We hire out bench-top pick-and-place handling units to assembly plants, and they come back knocked about. We need a pneumatic angular two-jaw gripper for the end of their arms.

1. We need 2,000 a year.
2. At 6 bar it must hold parts of up to 80 g while the arm accelerates at 1 g. Assume friction of 0.2 and a safety factor of 4, with the part gripped 4 mm beyond the jaws' ends.
3. The angle between the jaws must reach at least 16° when open. Closed on nothing, they must pass parallel by at least 1.5° in all.
4. Each unit has one air line, filtered, at 2 to 8 bar, switched by a 3/2 valve. The jaws must open when the line vents.
5. Our air fitting has an M3 thread 4 mm long and a sealing ring. It sits on the gripper's axis at the rear end.
6. Our holder is a split clamp of 15 H8. Its stop face lies 18 mm from the gripper's rear end. A clocking face lies 6.5 mm from the axis over the last 7 mm, and the jaws must swing parallel to it.
7. Our fingers each take two M3 screws 6.4 mm apart, the first 3 mm from the jaw's end. They need a flat at least 10 mm long.
8. With the jaws open it may be 65 mm long, 26 mm wide in the direction of swing and 21 mm wide the other way. It may weigh 55 g.
9. It must run at 4 cycles a second and last 5 million cycles between overhauls, at 5 to 50 °C. It is wiped down with water-based cleaner after each hire.
10. Fingers get snagged. The jaws together must take a pull of 40 N along the axis with air on.
11. Our own workshop must be able to open it, clean it and close it with plain hand tools.

The designer's answer:

**What the grip asks of the piston**

I start with the 80 g part. At 1 g of acceleration on top of gravity, with a safety factor of 4, friction must carry 0.08 × 19.6 × 4 = 6.3 N. Two fingers at a friction of 0.2 then need 15.7 N each. Jaws long enough for the finger screws put their ends about 16 mm from a pivot, so the part sits about 20 mm from it. Each jaw needs 0.31 N m.

The holder's 15 mm bore limits the cylinder, because I want the piston inside the clamped spigot to keep the gripper short. A 12 mm bore leaves a wall of 1.5 mm there and gives 113 mm² × 0.6 MPa = 68 N. A 10 mm bore gives 47 N, and springs and seal take 7 N or more of either. A 14 mm bore leaves 0.5 mm of wall under a clamp. I take 12 mm.

**From a push to a swing**

The piston pushes a wedge between the jaws' tails. The tails spread and the tips close. Each tail's round end is centred 7.4 mm behind its pivot, and ramps at 27° to the axis turn 2.8 mm of stroke into 11° of swing a jaw.

The weakest point is fully open. With 4 N for the return spring and about 3 N for the seal, 61 N reaches the wedge there. With a friction of µ it presses on each ramp with N = 61 / (0.91 + 1.78µ), and turns each jaw with N × (6.38 − 6.56µ) N mm.

- Tails that slide on the ramps, greased at a friction of 0.12, give 304 N mm. Less the jaw spring, that is about 15 N a finger, or 6.0 N of hold. It fails.
- Rollers of 5.5 mm on 3 mm pins cut the effective friction to 0.065 and give 355 N mm. That is 17.5 N a finger, or 7.0 N of hold. With the jaws parallel the lever is better, and the hold is 7.2 N.
- Ramps at 30° would save 0.3 mm of stroke, but with the same rollers they hold 6.2 N, just short of 6.3 N.
- Ramps at 45° would shorten the stroke but drop the hold to about 3.4 N.

So it is rollers and 27°. That angle is far from locking, so the springs can open it.

I considered one pivot pin on the axis for both jaws. Their hubs would then share the slot, and each would get half its width. Two pins, 3.5 mm either side of the axis, give each jaw its full 5.9 mm and a bearing on both sides, and both jaws are the same part. Their inner faces stand 1 mm apart when parallel, which leaves room for 1.75° more each before the tips meet. Each jaw opens 9.25°.

**A head that comes off by hand**

The jaws sit in a cap that plugs into the housing. Air tries to push this head out with 90 N at 8 bar, and a snagged finger adds 40 N. A threaded collar would stop wherever it tightened, while the jaws must line up with the holder's clocking face. Small screws could shake loose at 4 cycles a second. I use two snap arms with 3 mm lugs in holes through the housing's wall, and a key that enters its keyway before the lugs reach the mouth.

Each lug bears on 3 × 1.2 mm of wall: 65 N / 3.6 mm² = 18 MPa with air and a snag together, and 12.5 MPa from air alone. Acetal yields near 65 MPa. The arms hang from the bridge deep in the cap, so the load swings them outward, further into their holes.

If the lugs broke, air alone would shoot the head out. So a slotted steel pin of 1.5 × 14 mm crosses housing and cap just under the bridge, above the rollers. It grips the housing's wall at both ends. Between them it springs open towards its free 1.7 to 1.8 mm, which about fills the cap's 1.75 mm hole, so it may take some of the lugs' load. Should they fail, air and a snag press 6.3 × 1.5 mm of acetal onto it: 130 N / 9.4 mm² = 14 MPa.

Going in, each arm bends 1.4 mm over a length of 12 mm. With a rigid root that is 3 × 1.4 × 0.9 / 12² = 2.6% strain. The root gives, and I expect about half of that, to be tested.

The cap is located at two places 18 mm apart. Its crown is 0.08 mm tight in the housing. Its pilot, at the pivots' height, has 0.05 mm of play, because acetal outgrows steel by about 0.044 mm on this diameter between 20 and 50 °C. A tight pilot would squeeze the cheeks onto the jaws.

The barrel is 18 mm across. At 20 mm with the same socket it would gain 60 mm² × 24 mm of steel, or 11 g, and break the mass limit.

**Pieces and how they are made**

The housing is turned from 303 stainless bar, which stands the cleaner and cuts well. The flat, lug holes and keyway are milled, and so are the steel pin's two holes, since a drill would slip where they meet the barrel aslant.

The cap has slits, pockets and arms that would need many setups to mill. At 2,000 a year I mould it in acetal with slides, 0.5° of draft, and 0.25 mm of stock on the pilot, crown, guide and pads, which are machined afterwards.

The jaws are milled from 420 stainless bar bought hardened and tempered, so the finger threads are tough and nothing distorts after reaming. A bought 2.02 mm dowel is pressed into the middle 3 mm of each jaw and turns in both acetal cheeks, so no press fit strains the plastic beside the pivots. At 8 bar with a snag, each pivot carries about 124 N on 2.05 × 5.1 mm, or 12 MPa.

The wedge is case-hardened 16MnCr5, and the rollers and their pins are 100Cr6. At 8 bar a roller presses with 92 N over 2.45 mm, about 710 MPa of contact stress, which needs hard steel on both sides. The piston is turned acetal with a bought nitrile U-cup, 12 × 8 × 2.5.

**Coming open again**

A coil spring round the piston's stem gives 4 N at rest and 8 N at full stroke. Near rest it beats the seal by only about 1 N. Even so, 1 N on 4 g covers 2.8 mm in about 4.8 ms, once the line has vented. A small spring between the jaws opens them and keeps the rollers on the wedge. It gives only 0.004 N m a jaw when open, so a 20 g finger with its weight 20 mm out would balance it. Fingers must stay well below that.

The bore's floor keeps a cone of 9.5 mm, so air reaches the piston's face while it rests there. There are no cables, only the air line.

**Assembly and service**

Wedge and seal go onto the piston, the piston into the greased bore, and the return spring over its stem. Each jaw gets its roller and pin, then slides into the cap and takes its dowel. The jaw spring goes in before the second jaw. The cap's cheeks shut the roller pins in.

The head is pushed in with about 100 N until both lugs click, and a pull on the jaws seats it. Then the steel pin is driven in flush. The 0.3 mm seam under the rim is there because a bent arm holds its lug low, so the cap must pass its place slightly. To open it, drive the steel pin out with a punch, press both lugs in with plain pins and draw the head out.

**Check against the brief**

- Volume: the processes suit 2,000 a year; not costed.
- Hold of 80 g: not shown, and to be tested. With the jaws fully open, 61 / (0.91 + 1.78 × 0.065) × (6.38 − 6.56 × 0.065) = 355 N mm, or 7.0 N of hold against 6.3 N. The pivots' own friction leaves about 6.8 N of that. With the jaws parallel it is 7.2 N, of which the pivots' friction may take about 0.2 N. The margin rests on estimated friction, so the seal's and rollers' must be measured before release.
- Angles: met, 18.5° open against 16° and 3.5° past parallel against 1.5°, as drawn. Play and tolerances may take the second to about 1.7°.
- Air supply: closing is met, since at 2 bar 23 N faces 11 N of spring and seal. Opening on vent is to be tested, with only about 1 N to spare near rest, so the return spring may need to be stronger. Opening also needs fingers well under 20 g each; the buyer must say what theirs weigh. Losing air drops the part, which follows from opening on vent; whether the supply needs a non-return valve is to be asked.
- Fitting, holder and fingers: met. The port is threaded 4.5 mm deep, the 15 h8 spigot has its shoulder 18 mm from the rear end and its flat 6.5 mm from the axis, and the finger flat is 12 mm long, with screws 3 and 9.4 mm from its end.
- Size: met, 55.7 × 23 × 18.4 mm over the lugs, against 65 × 26 × 21 mm.
- Mass: met. The pieces add up to about 49 g of the 55 g.
- 4 cycles a second for 5 million cycles: to be tested. Lugs and pivot bearings are the doubtful places, and the pivots' wear must be worked out. Closing empty, the stem strikes the bridge with no bumper; I estimate 190 N, or 26 MPa on the lugs. That is about acetal's fatigue strength, so a bumper or a throttle in the air line must be added. If the lugs break, the steel pin keeps the head in: the same blow puts 190 N / 9.4 mm² = 20 MPa on the acetal round it. That is to be tested with the lugs cut off.
- Temperature: not shown. At the drawn sizes the pilot keeps only about 0.006 mm of play at 50 °C, which a turning tolerance can use up. Its diameter must allow for that, and heads at the limit of tolerance are to be tested warm.
- Cleaning: met outside, where stainless steel and acetal stand a neutral cleaner. The wedge, rollers and pins rely on their grease, so wipe it and don't hose it.
- Snag of 40 N: not shown. The 18 MPa at the lugs and 12 MPa at the pivots are well under 65 MPa, but the lugs also bend their arms, and that stress is still to be calculated.
- Hand-tool service: to be tested, since the head takes about 100 N to push home and 150 N on the jaws to seat. If that is too much, the crown must be less tight. The jaws stay in the cap, because their dowels need a press.

Two weak spots remain. The acetal outside each pivot thins to 0.8 mm at the bearing's end, and the jaws press outward on it, so its strength needs a sum before release. Play also lets a gripped part shift sideways by an estimated ±0.15 mm, so this is no gripper for fine placement; I have yet to ask the buyer what accuracy they need.

design.py (build123d, millimetres) builds the pieces and their assembly, and ends with product, the parts list, where each made piece names the folder of its shop programs. Its other words: bodies: what moves as one, the first standing still; joins: how the copies of a body hold; joints: a tree, each at 0 in the pose drawn; stops: copies that meet at the end of a range; couples: gears, screws, belts and cables; followers: pushed along until they touch; springs: their two ends; order: each copy with the way it comes from, and how far; show: about six seconds of the product at work; stands: false if it is held, hung or bolted down; mounted: what a wall, door or bench holds; part_of: the larger machine; carries: the load of its use; yearly: how many are made in a year; spec: the ratings, loads, sizes and flows of such a product; drives: what moves each axis; tools: tool points with their payload.

FILE: design.py
"""Single-acting pneumatic angular gripper: 12 mm piston, open at rest, with a clamping spigot.

Air at the rear port drives the piston and its wedge between the rollers in the jaws' tails, which swings the tips together.
Vented, one spring returns the piston and another opens the jaws. Bore, seal, wedge, rollers and pins are greased for life.
"""
from math import cos, radians, sin, tan

from build123d import *


# Threads: ISO 261 M3 x 0.5, for the air fitting and the finger screws
THREAD_D = 3
THREAD_PITCH = 0.5
TAP_DRILL_D = THREAD_D - THREAD_PITCH
THREAD_SINK_D = 3.1

# Housing: heights from its rim
HOUSING_L = 42
BARREL_D = 18
BARREL_L = 24
SPIGOT_D = 15  # ISO 286 h8, for a split clamp of 15 H8
BOSS_D = 11
BOSS_H = 1.4
BODY_CHAMFER = 0.5
BOSS_CHAMFER_H = 0.3
RIM_BREAK = 0.1
ROOT_R = 0.3
FLAT_Y = 6.5  # one flat, which clocks the gripper in its holder
FLAT_L = 7
FLAT_ROOT_R = 0.2
LUG_D, LUG_Z = 3, 5
LUG_PLAY = 0.05
LUG_HOLE_D = LUG_D + LUG_PLAY
LUG_HOLE_Z = LUG_Z + LUG_PLAY / 2  # spring and air seat each lug on its hole's lower edge
PORT_DEPTH = 4.5
BORE_D = 12  # H8
BORE_FLOOR = 34
FLOOR_CONE_D = 9.5  # lets the air onto the resting piston
DRILL_POINT = 140
SOCKET_D = 15.6  # H7, takes the cap; each lug bears on the whole wall, with a mean of 12.5 MPa at 8 bar
SOCKET_L = 22.8
CROWN_SEAT_D, CROWN_SEAT_Z = SOCKET_D - 0.2, 19.5  # H7, the socket's inner end
PRESS_LEAD_L, PRESS_LEAD_ANGLE = 0.5, 25
KEYWAY_D, KEYWAY_DEPTH, KEYWAY_L = 3, 0.4, 10  # a round groove in the socket's wall
KEY_ANGLE = 50  # round the axis from +x
KEY_CIRCLE_R = SOCKET_D / 2 + KEYWAY_DEPTH - KEYWAY_D / 2
SEAL_LEAD_L, SEAL_LEAD_ANGLE = 1.5, 20
MOUTH_D, MOUTH_LEAD_ANGLE = 17.4, 30  # cams the rounded lugs inward as the cap goes in

# Jaw: sizes from its pivot, with the jaws parallel
OPEN_ANGLE = 18.5 / 2
SHUT_ANGLE = 3.5 / 2  # past parallel
SWING = OPEN_ANGLE + SHUT_ANGLE
PIVOT_X = 3.5
PIVOT_Z = 2.5  # behind the rim
JAW_W = 5.9
JAW_IN = 3
JAW_OUT = 5.5
JAW_REACH = 15.9
JAW_BLOCK_L = 12
FINGER_HOLE_END = 3
FINGER_HOLE_PITCH = 6.4
FINGER_HOLES_Z = [FINGER_HOLE_END - JAW_REACH + k * FINGER_HOLE_PITCH for k in range(2)]
TAIL_X, TAIL_Z = 0.7, 7.4  # the roller's centre
TAIL_R = 2.5
HEEL_Z = 1.3  # where the inner face slopes back to the tail
HEEL_ANGLE = 45
NECK_R = 1.3
FORK_W = 3
FORK_FLOOR = 4.3
POCKET_D, POCKET_DEPTH, POCKET_Z = 2.6, 1.7, -2.9  # seat of the jaw spring
HOLE_LEAD = 0.3

# Pins and rollers
PIVOT_BORE_D = 2  # in the jaw, reamed H7, with 1.5 d to both flanks
PIVOT_FIT_L, PIVOT_RELIEF_D = 3, 2.4  # only the bore's middle is tight, so the cheek behind it bears the pressing
PIVOT_PIN_D, PIVOT_PIN_L = PIVOT_BORE_D + 0.02, 12  # an oversize dowel
PIN_END = 0.3
PIVOT_PLAY, ROLLER_PLAY = 0.03, 0.03  # in the cap's cheeks, and in roller and fork
ROLLER_D, ROLLER_BORE_D = 5.5, 3  # the fork has the same bore
ROLLER_PIN_D, ROLLER_PIN_L = ROLLER_BORE_D - ROLLER_PLAY, JAW_W - 0.1  # a slip fit; the cap's cheeks keep it in
ROLLER_W = FORK_W - 0.15
ROLLER_CHAMFER = 0.2
# Lock pin: it holds the head if the lugs break; its height is from the housing's rim
LOCK_X, LOCK_Z = 5.2, 14  # above the rollers and under the cap's bridge
LOCK_HOLE_D = 1.5  # H12, through the housing's wall on both sides
LOCK_PIN_D, LOCK_PIN_L = LOCK_HOLE_D + 0.02, 14  # a slotted spring pin, drawn without its slot
LOCK_WAY_D = LOCK_HOLE_D + 0.25  # in the cap, where the pin springs open to about this size and may share the lugs' load

# Cap, which also carries the jaws: heights from the housing's rim
DRAFT = 0.5
CAP_L = 6
CAP_CHAMFER = 1.5
CAP_GAP = 0.3  # seam under the rim: a bent arm holds its lug low, so the cap must go in past its place for the lugs to click
CAP_EDGE_R = 0.1
SLOT_W = 6.05
LUG_FACE = BARREL_D / 2
LUG_SLOPE = 8  # the leading edge enters the housing's mouth, and the loaded edge's round stands clear of the wall
LUG_EDGE_R = 0.2
CAP_STOCK = 0.25  # moulded onto the faces that are machined
CORE_OUT_D, CORE_OUT_Y, CORE_OUT_L = 13.2, 4.5, 5  # two pockets in the end face even the walls
CORNER_R = 0.4  # inside corners
# Pilot, crown and guide are turned in one chucking, and hold the head and the wedge on the housing's axis.
PILOT_D, PILOT_L = SOCKET_D - 0.05, 3.2
CROWN_D, CROWN_TOP = CROWN_SEAT_D + 0.08, SOCKET_L - CAP_GAP - 0.2  # +-0.01: pressed in over the last 2.3 of the way
CROWN_LAND_W, CROWN_RELIEF_D = 12.6, CROWN_SEAT_D - 0.3  # only two lands bear, so the press leaves the guide at its size
PLUG_D = SOCKET_D - 0.2  # as moulded, between pilot and crown
KEY_D, KEY_TOP = KEYWAY_D - 0.1, KEYWAY_L - 1.5  # it enters before the lugs do, and leads them to their holes
GUIDE_D, GUIDE_FOOT, GUIDE_RUN_OUT = 6, 14.4, 0.6  # H7; its cone leads the wedge in between the ledges
GUIDE_AF, LEDGE_Z = 5, 13.5  # two ledges under the bridge clock the wedge by its flats
SLOT_ROOF, BRIDGE_TOP = 15, 18  # the bridge joins both cheeks
SPRING_ROOM_D, SPRING_ROOM_R = 11.6, 0.2
PAD_GAP, PAD_L = JAW_W + 0.08, 5  # milled pads beside the pivots guide the jaws sideways
SLOT_LEAD_X, SLOT_LEAD_ANGLE = 6, 30  # inside the housing the slot flares, and leads the jaws in
CHEEK_BACK = 4.1  # at the lugs' height
ARM_BACK = 5.75  # inner face of a snap arm at the lugs' height
ARM_W, ARM_ROOT = 5.2, 17  # 8 N press a lug in, and stretch its arm by 1.2%
ARM_FLARE = 35  # from its round end, which is flush with the lug, out to the knee
ARM_GAP = 1
WINDOW_FLOOR = 5.3  # of the slits round each arm, from the axis
HOLLOW_FLOOR, HOLLOW_R = 3, 0.6  # the room behind each arm, which narrows between the pivots
CORE_MARGIN = 0.15  # that room is this much wider a side than the arm's end, and than its slits
# A pivot pin is fast in its jaw and turns, greased, in both cheeks, so no press fit strains the acetal.
ENTRY_FLAT_Y, ENTRY_FLAT_L = PIVOT_PIN_L / 2 - PIN_END, 4.4  # drill and pins enter and leave square to these flats
PIVOT_SEAT_D = PIVOT_PIN_D + PIVOT_PLAY  # H7, reamed in line; a mean of 10 MPa at 8 bar

# Piston and seal: heights from the stem's end
STROKE = 2.83
PISTON_Z = BRIDGE_TOP + STROKE
PISTON_L = BORE_FLOOR - PISTON_Z
STEM_D, STEM_L = 9, 7
LAND_D, LAND_L = BORE_D - 0.1, 2  # +0/-0.02: it runs free up to 60 C, with the wedge pressed in and the spigot clamped
BACK_LAND_D = BORE_D - 0.4  # passes the air to the seal's lips
GROOVE_D, GROOVE_W = 8, 3  # for a U-cup 12 x 8 x 2.5
GROOVE_Z = STEM_L + LAND_L
PISTON_CHAMFER = 0.3
SHANK_HOLE_D, SHANK_HOLE_L = 4, 9
SEAL_H, SEAL_HEEL_H = 2.5, 1.1
SEAL_LIP_T, SEAL_HEEL_GAP = 0.35, 0.25
SEAL_INNER_D, SEAL_OUTER_D = 7.5, 12.25  # free lips, squeezed 16% when fitted; the sliding one presses more lightly

# Wedge: heights from its shoulder. It turns each jaw 3.9 degrees a millimetre;
# at 6 bar, less springs and friction, both jaws together close with 0.73 N m.
RAMP_ANGLE = 27  # at 30 the open jaws would hold 6.2 N of the 6.3 N needed
GUIDE_PLAY, FLATS_PLAY = 0.03, 0.15
WEDGE_D, WEDGE_AF = GUIDE_D - GUIDE_PLAY, GUIDE_AF - FLATS_PLAY
WEDGE_L = 10.1
SHANK_D, SHANK_L = SHANK_HOLE_D + 0.04, 8  # pressed into the piston; its plain seat is one diameter long
BARB_D, BARB_LAND, BARB_L = SHANK_HOLE_D + 0.1, 0.3, 1  # the acetal closes into the groove on each side of it
SHANK_LEAD_L, SHANK_LEAD_ANGLE = 0.8, 25
RELIEF_D, RELIEF_W = 3.7, 1

# Places
RIM = JAW_REACH * cos(radians(OPEN_ANGLE)) + JAW_IN * sin(radians(OPEN_ANGLE)) - PIVOT_Z  # the open tips touch the floor
CHEEK_BACK_PLANE = Plane((0, -CHEEK_BACK, LUG_Z), z_dir=(0, -cos(radians(DRAFT)), sin(radians(DRAFT))))
ARM_BACK_PLANE = Plane((0, -ARM_BACK, LUG_Z), z_dir=(0, cos(radians(DRAFT)), sin(radians(DRAFT))))
RIGHT_JAW = Location((PIVOT_X, 0, RIM + PIVOT_Z), (0, -OPEN_ANGLE, 0))
LEFT_JAW = Rot(Z=180) * RIGHT_JAW
ROLLER_AT = (RIGHT_JAW * Pos(TAIL_X, 0, TAIL_Z)).position
SPRING_SEAT = (RIGHT_JAW * Pos(POCKET_DEPTH - JAW_IN, 0, POCKET_Z)).position
# The ramps are tangent to both rollers, and would meet this far below the wedge's shoulder.
RAMP_APEX = RIM + PISTON_Z - ROLLER_AT.Z + ROLLER_AT.X / tan(radians(RAMP_ANGLE)) - ROLLER_D / 2 / sin(radians(RAMP_ANGLE))

# Return spring: 1.5 N/mm, 4 N at rest and 8 N at full stroke
RETURN_SPRING = {"wire": 0.9, "outer": 11.2, "active_coils": 3.5, "free_length": 12.6, "fitted_length": STROKE + STEM_L}
# Jaw spring: 1.3 N/mm, 1.5 N open and 3 N shut, which is 0.008 to 0.016 N m on both jaws together
JAW_SPRING = {"wire": 0.3, "outer": 2.3, "active_coils": 7, "free_length": 6.5, "fitted_length": 5}


def slope(angle):
    return tan(radians(angle))


def corners_at(sketch, points):
    """The corners of a sketch that lie at the given points."""
    return [v for v in sketch.vertices() if any((Vector(v) - Vector(p)).length < 1e-4 for p in points)]


def housing_outside():
    """Half section of the housing's skin, as (radius, height)."""
    barrel, spigot, boss = BARREL_D / 2, SPIGOT_D / 2, BOSS_D / 2
    spigot_end = HOUSING_L - BOSS_H
    with BuildSketch() as section:
        Polygon((0, 0), (barrel - RIM_BREAK, 0), (barrel, RIM_BREAK),
                (barrel, BARREL_L - BODY_CHAMFER), (barrel - BODY_CHAMFER, BARREL_L), (spigot, BARREL_L),
                (spigot, spigot_end - BODY_CHAMFER), (spigot - BODY_CHAMFER, spigot_end), (boss, spigot_end),
                (boss, HOUSING_L - BOSS_CHAMFER_H), (boss - BODY_CHAMFER, HOUSING_L), (0, HOUSING_L), align=None)
        fillet(corners_at(section, [(spigot, BARREL_L), (boss, spigot_end)]), ROOT_R)
    return section.sketch


def housing_inside():
    """Half section of the cap's socket and the cylinder, as (radius, height)."""
    mouth, socket, seat, bore, cone = MOUTH_D / 2, SOCKET_D / 2, CROWN_SEAT_D / 2, BORE_D / 2, FLOOR_CONE_D / 2
    with BuildSketch() as section:
        Polygon((0, 0), (mouth, 0), (socket, (mouth - socket) / slope(MOUTH_LEAD_ANGLE)),
                (socket, CROWN_SEAT_Z - PRESS_LEAD_L), (seat, CROWN_SEAT_Z), (seat, SOCKET_L),
                (bore + SEAL_LEAD_L * slope(SEAL_LEAD_ANGLE), SOCKET_L), (bore, SOCKET_L + SEAL_LEAD_L),
                (bore, BORE_FLOOR), (cone, BORE_FLOOR), (0, BORE_FLOOR + cone / slope(DRILL_POINT / 2)), align=None)
        fillet(corners_at(section, [(seat, SOCKET_L), (bore, BORE_FLOOR)]), ROOT_R)
    return section.sketch


def make_housing():
    outside, inside = Plane.XZ * housing_outside(), Plane.XZ * housing_inside()
    with BuildPart() as housing:
        revolve(outside, Axis.Z)
        revolve(inside, Axis.Z, mode=Mode.SUBTRACT)
        # Air port
        with Locations((0, 0, HOUSING_L)):
            CounterSinkHole(THREAD_D / 2, THREAD_SINK_D / 2, PORT_DEPTH, 90)
            Hole(TAP_DRILL_D / 2, HOUSING_L - BORE_FLOOR)
        # Flat
        with BuildSketch(Plane.YZ):
            with Locations((-FLAT_Y, HOUSING_L - FLAT_L)):
                RectangleRounded(FLAT_L, 2 * FLAT_L, FLAT_ROOT_R, align=(Align.MAX, Align.MIN))
        extrude(amount=SPIGOT_D / 2, both=True, mode=Mode.SUBTRACT)
        # Holes for the cap's lugs and the lock pin
        with BuildSketch(Plane.XZ):
            with Locations((0, LUG_HOLE_Z)):
                Circle(LUG_HOLE_D / 2)
            with Locations((LOCK_X, LOCK_Z)):
                Circle(LOCK_HOLE_D / 2)
        extrude(amount=BARREL_D, both=True, mode=Mode.SUBTRACT)
        # Keyway
        with BuildSketch():
            with PolarLocations(KEY_CIRCLE_R, 1, KEY_ANGLE):
                Circle(KEYWAY_D / 2)
        extrude(amount=KEYWAY_L, mode=Mode.SUBTRACT)
    return housing.part


def both_sides(flank):
    """The corners of an outline that is symmetric about its upright axis."""
    return [*flank, *[(-x, z) for x, z in reversed(flank)]]


def cap_slot(reach=BARREL_D):
    """The +x half of the jaws' slot as moulded, with its pads and ledges, drafted from the middle outward."""
    side, pad, ledge = SLOT_W / 2, PAD_GAP / 2 - CAP_STOCK, GUIDE_AF / 2
    low, high = PIVOT_Z - PAD_L / 2, PIVOT_Z + PAD_L / 2
    flank = [(side, -2 * CAP_L), (side, low), (pad, low), (pad, high), (side, high),
             (side, LEDGE_Z - side + ledge), (ledge, LEDGE_Z), (ledge, SLOT_ROOF)]
    with BuildPart() as slot:
        with BuildSketch(Plane.YZ):
            Polygon(*both_sides(flank), align=None)
        extrude(amount=reach)
        draft(slot.faces().filter_by(Axis.X, reverse=True), Plane.YZ, -DRAFT)
        roof = slot.faces().sort_by(Axis.Z)[-1]
        fillet(roof.edges().sort_by(SortBy.LENGTH)[-2:], CORNER_R)
        # Lead-in
        wide = pad + (BARREL_D / 2 - SLOT_LEAD_X) * slope(SLOT_LEAD_ANGLE)
        with BuildSketch(Plane.XY.offset(-CAP_GAP)):
            Polygon((SLOT_LEAD_X, 0), (reach, 0), (reach, wide), (BARREL_D / 2, wide), (SLOT_LEAD_X, pad), align=None)
            mirror(about=Plane.XZ)
        extrude(amount=LEDGE_Z)
    return slot.part


def arm_flare(grown):
    """Where an arm's flank leaves its round end, and its knee, as (x, z); grown moves both outward."""
    radius, knee = LUG_D / 2 + grown, ARM_W / 2 + grown
    x, z = radius * cos(radians(ARM_FLARE)), LUG_Z - radius * sin(radians(ARM_FLARE))
    return [(x, z), (knee, z + (knee - x) / slope(ARM_FLARE))]


def arm_outline(grown=0):
    """A snap arm from outside, up to where its root's rounds begin."""
    with BuildSketch() as outline:
        with Locations((0, LUG_Z)):
            Circle(LUG_D / 2 + grown)
        Polygon(*both_sides([*arm_flare(grown), (ARM_W / 2 + grown, ARM_ROOT - ARM_GAP / 2)]), align=None)
    return outline.sketch


def cap_hollows():
    """The room behind both snap arms, with round corners where it passes their roots."""
    wide = ARM_W / 2 + ARM_GAP + CORE_MARGIN
    apex_z = LUG_Z - (LUG_D / 2 + CORE_MARGIN) / sin(radians(ARM_FLARE))
    wide_z = apex_z + wide / slope(ARM_FLARE)
    flank = [((HOLLOW_FLOOR - apex_z) * slope(ARM_FLARE), HOLLOW_FLOOR), (wide, wide_z),
             (wide + (CROWN_TOP - wide_z) * slope(DRAFT), CROWN_TOP)]
    with BuildPart() as hollows:
        with BuildSketch(Plane.XZ):
            Polygon(*both_sides(flank), align=None)
        extrude(amount=PLUG_D / 2)
        split(bisect_by=CHEEK_BACK_PLANE)
        split(bisect_by=ARM_BACK_PLANE)
        fillet(hollows.edges().sort_by(SortBy.LENGTH)[-4:], HOLLOW_R)
        mirror(about=Plane.XZ)
    return hollows.part


def cap_windows():
    """The round-ended slits that free both snap arms, and the flats at both ends of the pivot pins."""
    arm, opening = arm_outline(), arm_outline(ARM_GAP)
    with BuildPart() as windows:
        with BuildSketch(Plane.XZ.offset(WINDOW_FLOOR)):
            add(opening)
            add(arm, mode=Mode.SUBTRACT)
            with Locations(*both_sides([((ARM_W + ARM_GAP) / 2, ARM_ROOT - ARM_GAP / 2)])):
                Circle(ARM_GAP / 2)
        extrude(amount=BARREL_D / 2)
        with BuildSketch(Plane.XZ.offset(ENTRY_FLAT_Y)):
            with Locations((0, PIVOT_Z)):
                Rectangle(BARREL_D, ENTRY_FLAT_L)
            add(arm, mode=Mode.SUBTRACT)
        extrude(amount=BARREL_D / 2)
        mirror(about=Plane.XZ)
    return windows.part


def cap_guide(stock=0):
    """The return spring's room and the wedge's way through the bridge, each with its lead-in."""
    guide, room, end = GUIDE_D / 2 - stock, SPRING_ROOM_D / 2, GUIDE_FOOT - GUIDE_RUN_OUT
    mouth = room + (CROWN_TOP - BRIDGE_TOP) * slope(DRAFT)
    with BuildPart() as way:
        with BuildSketch(Plane.XZ) as section:
            Polygon((0, end), (GUIDE_D / 2 - GUIDE_RUN_OUT, end), (guide, GUIDE_FOOT),
                    (guide, BRIDGE_TOP - HOLE_LEAD), (guide + HOLE_LEAD, BRIDGE_TOP), (room, BRIDGE_TOP),
                    (mouth, CROWN_TOP - HOLE_LEAD), (mouth + HOLE_LEAD, CROWN_TOP), (0, CROWN_TOP), align=None)
            fillet(corners_at(section, [(room, BRIDGE_TOP)]), SPRING_ROOM_R)
        revolve(axis=Axis.Z)
    return way.part


def cap_core_outs():
    """The pockets in the end face, one in each half of the collar."""
    with BuildPart() as pockets:
        with BuildSketch(Plane.XY.offset(-CAP_L)) as mouth:
            Circle(CORE_OUT_D / 2)
            split(bisect_by=Plane.XZ.offset(CORE_OUT_Y))
            fillet(mouth.vertices(), 1.5 * CORNER_R)
        extrude(amount=CORE_OUT_L, taper=2 * DRAFT)
        fillet(pockets.faces().sort_by(Axis.Z)[-1].edges(), CORNER_R)
        mirror(about=Plane.XZ)
    return pockets.part


def cap_skin(stock=0):
    """Collar, pilot, plug and crown, with both lugs and the key, before they are hollowed."""
    cap, pilot, plug, crown = BARREL_D / 2, PILOT_D / 2 + stock, PLUG_D / 2, CROWN_D / 2 + stock
    lug_face = Plane((0, -LUG_FACE, LUG_Z), z_dir=(0, -cos(radians(LUG_SLOPE)), sin(radians(LUG_SLOPE))))
    with BuildPart() as skin:
        with BuildSketch(Plane.XZ):
            with Locations((0, LUG_Z)):
                Circle(LUG_D / 2)
        extrude(amount=BARREL_D)
        split(bisect_by=lug_face, keep=Keep.BOTTOM)
        fillet(skin.faces().sort_by(Axis.Y)[0].edges(), LUG_EDGE_R)
        mirror(about=Plane.XZ)
        with BuildSketch(Plane.XZ) as section:
            Polygon((0, -CAP_L), (cap - CAP_CHAMFER, -CAP_L), (cap, CAP_CHAMFER - CAP_L), (cap, -CAP_GAP), (pilot, -CAP_GAP),
                    (pilot, PILOT_L), (plug, PILOT_L), (plug, CROWN_SEAT_Z), (crown, CROWN_SEAT_Z), (crown, CROWN_TOP - PRESS_LEAD_L),
                    (crown - PRESS_LEAD_L * slope(PRESS_LEAD_ANGLE), CROWN_TOP), (0, CROWN_TOP), align=None)
            fillet(corners_at(section, [(cap, -CAP_GAP)]), CAP_EDGE_R)
        revolve(axis=Axis.Z)
        # Relief between the crown's lands
        with BuildSketch(Plane.XY.offset(CROWN_SEAT_Z - PRESS_LEAD_L)):
            Circle(cap)
            Circle(CROWN_RELIEF_D / 2, mode=Mode.SUBTRACT)
            Rectangle(CROWN_LAND_W, 2 * BARREL_D, mode=Mode.SUBTRACT)
        extrude(amount=SOCKET_L - CROWN_SEAT_Z + PRESS_LEAD_L, mode=Mode.SUBTRACT)
        # Key, with a ball nose that finds the keyway
        with Locations((0, 0, KEY_TOP)), PolarLocations(KEY_CIRCLE_R, 1, KEY_ANGLE):
            Cylinder(KEY_D / 2, KEY_TOP - LUG_Z, align=(Align.CENTER, Align.CENTER, Align.MAX))
            Sphere(KEY_D / 2)
    return skin.part


def cap_body(stock=0):
    """The cap before its pads and pin seats are cut; stock is left on the turned faces."""
    skin, slot, rooms = cap_skin(stock), cap_slot(), [cap_hollows(), cap_windows(), cap_guide(stock), cap_core_outs()]
    with BuildPart() as body:
        add(skin)
        with PolarLocations(0, 2):
            add(slot, mode=Mode.SUBTRACT)
        for room in rooms:
            add(room, mode=Mode.SUBTRACT)
        # Way of the lock pin, through both cheeks
        with BuildSketch(Plane.XZ):
            with Locations((LOCK_X, LOCK_Z)):
                Circle(LOCK_WAY_D / 2)
        extrude(amount=BARREL_D, both=True, mode=Mode.SUBTRACT)
    return body.part


def make_cap():
    body = cap_body()
    with BuildPart() as cap:
        add(body)
        # Pads
        with Locations((0, 0, PIVOT_Z)):
            Box(BARREL_D, PAD_GAP, 2 * PAD_L, mode=Mode.SUBTRACT)
        # Bearings of the pivot pins, through both cheeks
        with Locations(*[Plane((x, -ENTRY_FLAT_Y, PIVOT_Z), z_dir=(0, -1, 0)) for x in (PIVOT_X, -PIVOT_X)]):
            CounterSinkHole(PIVOT_SEAT_D / 2, PIVOT_SEAT_D / 2 + HOLE_LEAD, BARREL_D, 90)
    return cap.part


def jaw_outline(radius=NECK_R):
    """A jaw from the side: finger block, hub and tail."""
    step, back, front = JAW_BLOCK_L - JAW_REACH, TAIL_X + TAIL_R, TAIL_X - TAIL_R
    throat = (front, HEEL_Z + (JAW_IN + front) * slope(HEEL_ANGLE))
    with BuildSketch() as outline:
        with BuildLine():
            Polyline((front, TAIL_Z), throat, (-JAW_IN, HEEL_Z), (-JAW_IN, -JAW_REACH), (JAW_OUT, -JAW_REACH),
                     (JAW_OUT, step), (back, step), (back, TAIL_Z))
            CenterArc((TAIL_X, TAIL_Z), TAIL_R, 0, 180)
        make_face()
        fillet(corners_at(outline, [(back, step), throat, (-JAW_IN, HEEL_Z)]), radius)
    return outline.sketch


def make_jaw():
    outline = Plane.XZ * jaw_outline()
    with BuildPart() as jaw:
        extrude(outline, amount=JAW_W / 2, both=True)
        # Fork for the roller
        with BuildSketch(Plane.XY.offset(FORK_FLOOR)):
            Rectangle(2 * JAW_OUT, FORK_W)
        extrude(amount=TAIL_Z, mode=Mode.SUBTRACT)
        # Pivot bore with its reliefs, and the roller pin's seat, with a lead-in on both sides
        with Locations(Plane.XZ):
            Hole(PIVOT_BORE_D / 2)
        for x, z, d, depth in ((0, 0, PIVOT_RELIEF_D, (JAW_W - PIVOT_FIT_L) / 2), (TAIL_X, TAIL_Z, ROLLER_BORE_D, JAW_W)):
            with Locations(*[Plane((x, side * JAW_W / 2, z), z_dir=(0, side, 0)) for side in (1, -1)]):
                CounterSinkHole(d / 2, d / 2 + HOLE_LEAD, depth, 90)
        # Finger threads, right through
        for x, side in ((JAW_OUT, 1), (-JAW_IN, -1)):
            with Locations(*[Plane((x, 0, z), z_dir=(side, 0, 0)) for z in FINGER_HOLES_Z]):
                CounterSinkHole(THREAD_D / 2, THREAD_SINK_D / 2, JAW_IN + JAW_OUT, 90)
        # Spring pocket
        with Locations(Plane((-JAW_IN, 0, POCKET_Z), z_dir=(-1, 0, 0))):
            CounterSinkHole(POCKET_D / 2, POCKET_D / 2 + HOLE_LEAD, POCKET_DEPTH, 90)
    return jaw.part


def make_roller():
    with BuildPart() as roller:
        Cylinder(ROLLER_D / 2, ROLLER_W)
        Hole(ROLLER_BORE_D / 2)
        chamfer(roller.edges().filter_by(GeomType.CIRCLE), ROLLER_CHAMFER)
    return roller.part


def make_piston():
    stem, land, groove, back = STEM_D / 2, LAND_D / 2, GROOVE_D / 2, BACK_LAND_D / 2
    with BuildPart() as piston:
        with BuildSketch(Plane.XZ) as section:
            Polygon((0, 0), (stem, 0), (stem, STEM_L), (land, STEM_L), (land, GROOVE_Z), (groove, GROOVE_Z),
                    (groove, GROOVE_Z + GROOVE_W), (back, GROOVE_Z + GROOVE_W), (back, PISTON_L), (0, PISTON_L), align=None)
            chamfer(corners_at(section, [(stem, 0), (land, STEM_L), (back, PISTON_L)]), PISTON_CHAMFER)
        revolve(axis=Axis.Z)
        # Seat of the wedge's shank
        with BuildSketch(Plane.XZ):
            hole = SHANK_HOLE_D / 2
            Polygon((0, 0), (hole + HOLE_LEAD, 0), (hole, HOLE_LEAD), (hole, SHANK_HOLE_L),
                    (0, SHANK_HOLE_L + hole / slope(DRILL_POINT / 2)), align=None)
        revolve(axis=Axis.Z, mode=Mode.SUBTRACT)
    return piston.part


def make_wedge():
    body, shank, relief, pilot = WEDGE_D / 2, SHANK_D / 2, RELIEF_D / 2, 2 * RELIEF_W + BARB_L
    barb = [(relief, RELIEF_W), (BARB_D / 2, RELIEF_W), (BARB_D / 2, RELIEF_W + BARB_LAND), (relief, RELIEF_W + BARB_L)]
    with BuildPart() as wedge:
        with BuildSketch(Plane.XZ):
            Polygon((0, -WEDGE_L), (body, -WEDGE_L), (body, 0), (relief, 0), *barb, (relief, pilot), (shank, pilot),
                    (shank, SHANK_L - SHANK_LEAD_L), (shank - SHANK_LEAD_L * slope(SHANK_LEAD_ANGLE), SHANK_L), (0, SHANK_L), align=None)
        revolve(axis=Axis.Z)
        # Guide flats
        with BuildSketch():
            with Locations((0, WEDGE_AF / 2)):
                Rectangle(WEDGE_D, WEDGE_D, align=(Align.CENTER, Align.MIN))
            mirror(about=Plane.XZ)
        extrude(amount=-WEDGE_L, mode=Mode.SUBTRACT)
        # Ramps
        with BuildSketch(Plane.XZ):
            spread = RAMP_APEX * slope(RAMP_ANGLE)
            Polygon((0, -RAMP_APEX), (spread, -RAMP_APEX), (spread, 0), align=None)
            mirror(about=Plane.YZ)
        extrude(amount=body, both=True, mode=Mode.SUBTRACT)
    return wedge.part


def make_piston_seal():
    inner, outer = GROOVE_D / 2, BORE_D / 2
    middle = (inner + outer) / 2
    trough = [(middle + SEAL_LIP_T / 2, SEAL_HEEL_H), (middle - SEAL_LIP_T / 2, SEAL_HEEL_H)]
    with BuildPart() as seal:
        with BuildSketch(Plane.XZ) as section:
            Polygon((inner, 0), (outer - SEAL_HEEL_GAP, 0), (outer - SEAL_HEEL_GAP, SEAL_HEEL_H), (SEAL_OUTER_D / 2, SEAL_H),
                    (SEAL_OUTER_D / 2 - SEAL_LIP_T, SEAL_H), *trough, (SEAL_INNER_D / 2 + SEAL_LIP_T, SEAL_H),
                    (SEAL_INNER_D / 2, SEAL_H), (inner, SEAL_HEEL_H), align=None)
            fillet(corners_at(section, trough), SEAL_LIP_T / 2)
        revolve(axis=Axis.Z)
    return seal.part


def ground_pin(d, length):
    with BuildPart() as pin:
        Cylinder(d / 2, length)
        chamfer(pin.edges().filter_by(GeomType.CIRCLE), PIN_END)
    return pin.part


def make_pivot_pin():
    return ground_pin(PIVOT_PIN_D, PIVOT_PIN_L)


def make_roller_pin():
    return ground_pin(ROLLER_PIN_D, ROLLER_PIN_L)


def make_lock_pin():
    return ground_pin(LOCK_PIN_D, LOCK_PIN_L)


def coil(spring):
    """The room that a coil spring takes at its fitted length."""
    with BuildPart() as tube:
        with BuildSketch():
            Circle(spring["outer"] / 2)
            Circle(spring["outer"] / 2 - spring["wire"], mode=Mode.SUBTRACT)
        extrude(amount=spring["fitted_length"])
    return tube.part


def make_return_spring():
    return coil(RETURN_SPRING)


def make_jaw_spring():
    return coil(JAW_SPRING)


if __name__ == "__main__":
    jaw, roller, roller_pin, pivot_pin = make_jaw(), make_roller(), make_roller_pin(), make_pivot_pin()
    at_pivot, in_fork = Rot(X=90), Location((TAIL_X, 0, TAIL_Z), (90, 0, 0))
    assembly = Compound(children=[
        Location((0, 0, RIM)) * make_housing(),  # Housing-1
        Location((0, 0, RIM)) * make_cap(),  # Cap-1
        Location((0, 0, RIM + PISTON_Z)) * make_piston(),  # Piston-1
        Location((0, 0, RIM + PISTON_Z + GROOVE_Z)) * make_piston_seal(),  # Piston seal-1
        Location((0, 0, RIM + PISTON_Z)) * make_wedge(),  # Wedge-1
        Location((0, 0, RIM + BRIDGE_TOP)) * make_return_spring(),  # Return spring-1
        Location((-JAW_SPRING["fitted_length"] / 2, 0, SPRING_SEAT.Z), (0, 90, 0)) * make_jaw_spring(),  # Jaw spring-1
        RIGHT_JAW * jaw,  # Jaw-1
        LEFT_JAW * jaw,  # Jaw-2
        RIGHT_JAW * at_pivot * pivot_pin,  # Pivot pin-1
        LEFT_JAW * at_pivot * pivot_pin,  # Pivot pin-2
        RIGHT_JAW * in_fork * roller,  # Roller-1
        LEFT_JAW * in_fork * roller,  # Roller-2
        RIGHT_JAW * in_fork * roller_pin,  # Roller pin-1
        LEFT_JAW * in_fork * roller_pin,  # Roller pin-2
        Location((LOCK_X, 0, RIM + LOCK_Z), (90, 0, 0)) * make_lock_pin(),  # Lock pin-1
    ])

product = {
    "name": "Pneumatic angular two-jaw gripper, 12 mm piston",
    "yearly": 2000,
    "pieces": {
        "Housing": {"folder": "housing", "material": "stainless steel 303", "finish": "stainless steel"},
        "Cap": {"folder": "cap", "material": "acetal (POM)", "finish": "#2e96d6 plastic"},
        "Jaw": {"folder": "jaw", "material": "stainless steel 420", "finish": "stainless steel"},  # 1.4021 +QT800, hardened and tempered as sold
        "Piston": {"folder": "piston", "material": "acetal (POM)", "finish": "white plastic"},
        "Wedge": {"folder": "wedge", "material": "case-hardening steel 16MnCr5", "finish": "steel"},
        "Roller": {"folder": "roller", "material": "bearing steel 100Cr6", "finish": "steel"},
        "Roller pin": {"folder": "roller_pin", "material": "bearing steel 100Cr6", "finish": "steel"},
        "Return spring": {"folder": "return_spring", "material": "stainless steel 304", "finish": "stainless steel"},  # spring wire 1.4310
        "Jaw spring": {"folder": "jaw_spring", "material": "stainless steel 304", "finish": "stainless steel"},  # spring wire 1.4310
        "Piston seal": {"bought": "low-friction pneumatic piston lip seal (U-cup) 12 x 8 x 2.5, NBR 75 Shore A", "material": "rubber NBR", "finish": "black rubber"},
        "Pivot pin": {"bought": "hardened and ground oversize dowel pin 2.02 x 12", "material": "bearing steel 100Cr6", "finish": "steel"},
        "Lock pin": {"bought": "slotted spring pin ISO 8752 1.5 x 14, stainless", "material": "stainless steel 304", "finish": "stainless steel"},
    },
    "bodies": {
        "frame": ["Housing-1", "Cap-1", "Lock pin-1"],
        "piston": ["Piston-1", "Piston seal-1", "Wedge-1"],
        "right jaw": ["Jaw-1", "Pivot pin-1", "Roller pin-1"],
        "left jaw": ["Jaw-2", "Pivot pin-2", "Roller pin-2"],
        "right roller": ["Roller-1"],
        "left roller": ["Roller-2"],
    },
    "joins": [
        ["Cap-1", "Housing-1", "press"],  # the crown
        ["Cap-1", "Housing-1", "snap"],  # the lugs
        ["Pivot pin-1", "Jaw-1", "press"],
        ["Pivot pin-2", "Jaw-2", "press"],
        ["Wedge-1", "Piston-1", "press"],
        ["Lock pin-1", "Housing-1", "press"],
    ],
    "joints": [
        {"name": "piston", "type": "slide", "on": "frame", "moves": "piston", "at": [0, 0, RIM + PISTON_Z + GROOVE_Z], "axis": [0, 0, -1], "range": [0, STROKE]},
        {"name": "right jaw", "type": "hinge", "on": "frame", "moves": "right jaw", "at": [PIVOT_X, 0, RIM + PIVOT_Z], "axis": [0, 1, 0], "range": [0, SWING]},
        {"name": "left jaw", "type": "hinge", "on": "frame", "moves": "left jaw", "at": [-PIVOT_X, 0, RIM + PIVOT_Z], "axis": [0, -1, 0], "range": [0, SWING]},
        {"name": "right roller", "type": "hinge", "on": "right jaw", "moves": "right roller", "at": [ROLLER_AT.X, 0, ROLLER_AT.Z], "axis": [0, 1, 0]},
        {"name": "left roller", "type": "hinge", "on": "left jaw", "moves": "left roller", "at": [-ROLLER_AT.X, 0, ROLLER_AT.Z], "axis": [0, -1, 0]},
    ],
    "stops": [
        {"joint": "piston", "at": 0, "between": ["Piston-1", "Housing-1"]},
        {"joint": "piston", "at": STROKE, "between": ["Piston-1", "Cap-1"]},
    ],
    "followers": [
        {"joint": "right jaw", "between": ["Roller-1", "Wedge-1"], "toward": -1},
        {"joint": "left jaw", "between": ["Roller-2", "Wedge-1"], "toward": -1},
    ],
    "couples": [
        {"follows": "right roller", "drive": "piston", "between": ["Roller-1", "Wedge-1"], "friction": True},
        {"follows": "left roller", "drive": "piston", "between": ["Roller-2", "Wedge-1"], "friction": True},
    ],
    "springs": [
        {"copy": "Return spring-1", "from": ["frame", [0, 0, RIM + BRIDGE_TOP]], "to": ["piston", [0, 0, RIM + PISTON_Z + STEM_L]]},
        {"copy": "Jaw spring-1", "from": ["left jaw", [-JAW_SPRING["fitted_length"] / 2, 0, SPRING_SEAT.Z]],
         "to": ["right jaw", [JAW_SPRING["fitted_length"] / 2, 0, SPRING_SEAT.Z]]},
    ],
    # The 12 mm bore gives 68 N at 6 bar and 90 N at 8 bar, of which springs and seal take about 10; the speed is that of a stroke of 2 ms.
    "drives": [{"joint": "piston", "by": ["Housing-1", "Piston-1"], "rated": 68, "peak": 90, "speed": 1415, "brake": False}],
    "tools": [{"on": "Jaw-1", "at": list((RIGHT_JAW * Pos(-JAW_IN, 0, FINGER_HOLES_Z[0])).position), "payload_kg": 0.08}],
    # Supply: air at 2 to 8 bar from the machine's 3/2 valve, at the M3 port. There are no electrics, sensors or cables.
    "order": [
        {"put": ["Housing-1"]},
        {"group": "drive", "steps": [
            {"put": ["Piston-1"]},
            {"put": ["Wedge-1"], "from": [0, 0, -1], "travel": 10},
            {"put": ["Piston seal-1"], "from": [0, 0, 1], "travel": 8},  # stretched over the rear land
        ]},
        {"put": ["@drive"], "from": [0, 0, -1], "travel": 40},  # the wedge's ridge in line with the lug holes
        {"put": ["Return spring-1"], "from": [0, 0, -1], "travel": 35},
        {"group": "right lever", "steps": [
            {"put": ["Jaw-1"]},
            {"put": ["Roller-1"], "from": [0, 0, 1], "travel": 8},
            {"put": ["Roller pin-1"], "from": [0, -1, 0], "travel": 10},
        ]},
        {"group": "left lever", "steps": [
            {"put": ["Jaw-2"]},
            {"put": ["Roller-2"], "from": [0, 0, 1], "travel": 8},
            {"put": ["Roller pin-2"], "from": [0, -1, 0], "travel": 10},
        ]},
        {"group": "head", "steps": [
            {"put": ["Cap-1"]},
            {"put": ["@right lever"], "from": [1, 0, 0], "travel": 15},
            {"put": ["Pivot pin-1"], "from": [0, -1, 0], "travel": 18},  # a cupped punch stops on the near flat; the far flat and the jaw lie in a nest
            {"put": ["Jaw spring-1"], "from": [-1, 0, 0], "travel": 15},
            {"put": ["@left lever"], "from": [-1, 0, 0], "travel": 15},
            {"put": ["Pivot pin-2"], "from": [0, -1, 0], "travel": 18},
        ]},
        {"put": ["@head"], "from": [0, 0, -1], "travel": 25},  # the key in its keyway, until both lugs click; a pull of 150 N on the jaws then seats them
        {"put": ["Lock pin-1"], "from": [0, -1, 0], "travel": 18},
    ],
    "show": [
        {"move": {"piston": STROKE}, "seconds": 1.2},
        {"move": {"piston": STROKE}, "seconds": 0.6},
        {"move": {"piston": 0}, "seconds": 1.2},
        {"move": {"piston": STROKE * OPEN_ANGLE / SWING}, "seconds": 0.5},
        {"move": {"piston": STROKE * OPEN_ANGLE / SWING}, "seconds": 1},
        {"move": {"piston": 0}, "seconds": 0.5},
        {"move": {"piston": STROKE}, "seconds": 0.5},
        {"move": {"piston": 0}, "seconds": 0.5},
    ],
    "carries": [{"on": ["Jaw-1", "Jaw-2"], "newtons": 40}],
    "stands": False,
    "mounted": ["Housing-1"],
    "part_of": "pick-and-place handling unit",
    "spec": {
        "size": [23, BARREL_D, 55.7],
        "grams": 49,
        "mates": [["Housing-1", "M3"], ["Jaw-1", "M3"], ["Jaw-2", "M3"]],
        "work": [{"drive": "piston", "by": "fluid", "out": side, "travel": SWING, "newtons": 355, "rated": 68} for side in ("right jaw", "left jaw")],
        "loads": [{"in": "Housing-1", "bar": 8}, {"joint": "piston", "newtons": 90},
                  {"joint": "right jaw", "newton_metres": 0.49}, {"joint": "left jaw", "newton_metres": 0.49}],
        "flows": [{"of": "air", "bar": 8, "in": [0, 0, RIM + HOUSING_L - 1], "out": [0, 0, RIM + BORE_FLOOR + 0.5], "bore": 2}],
    },
}
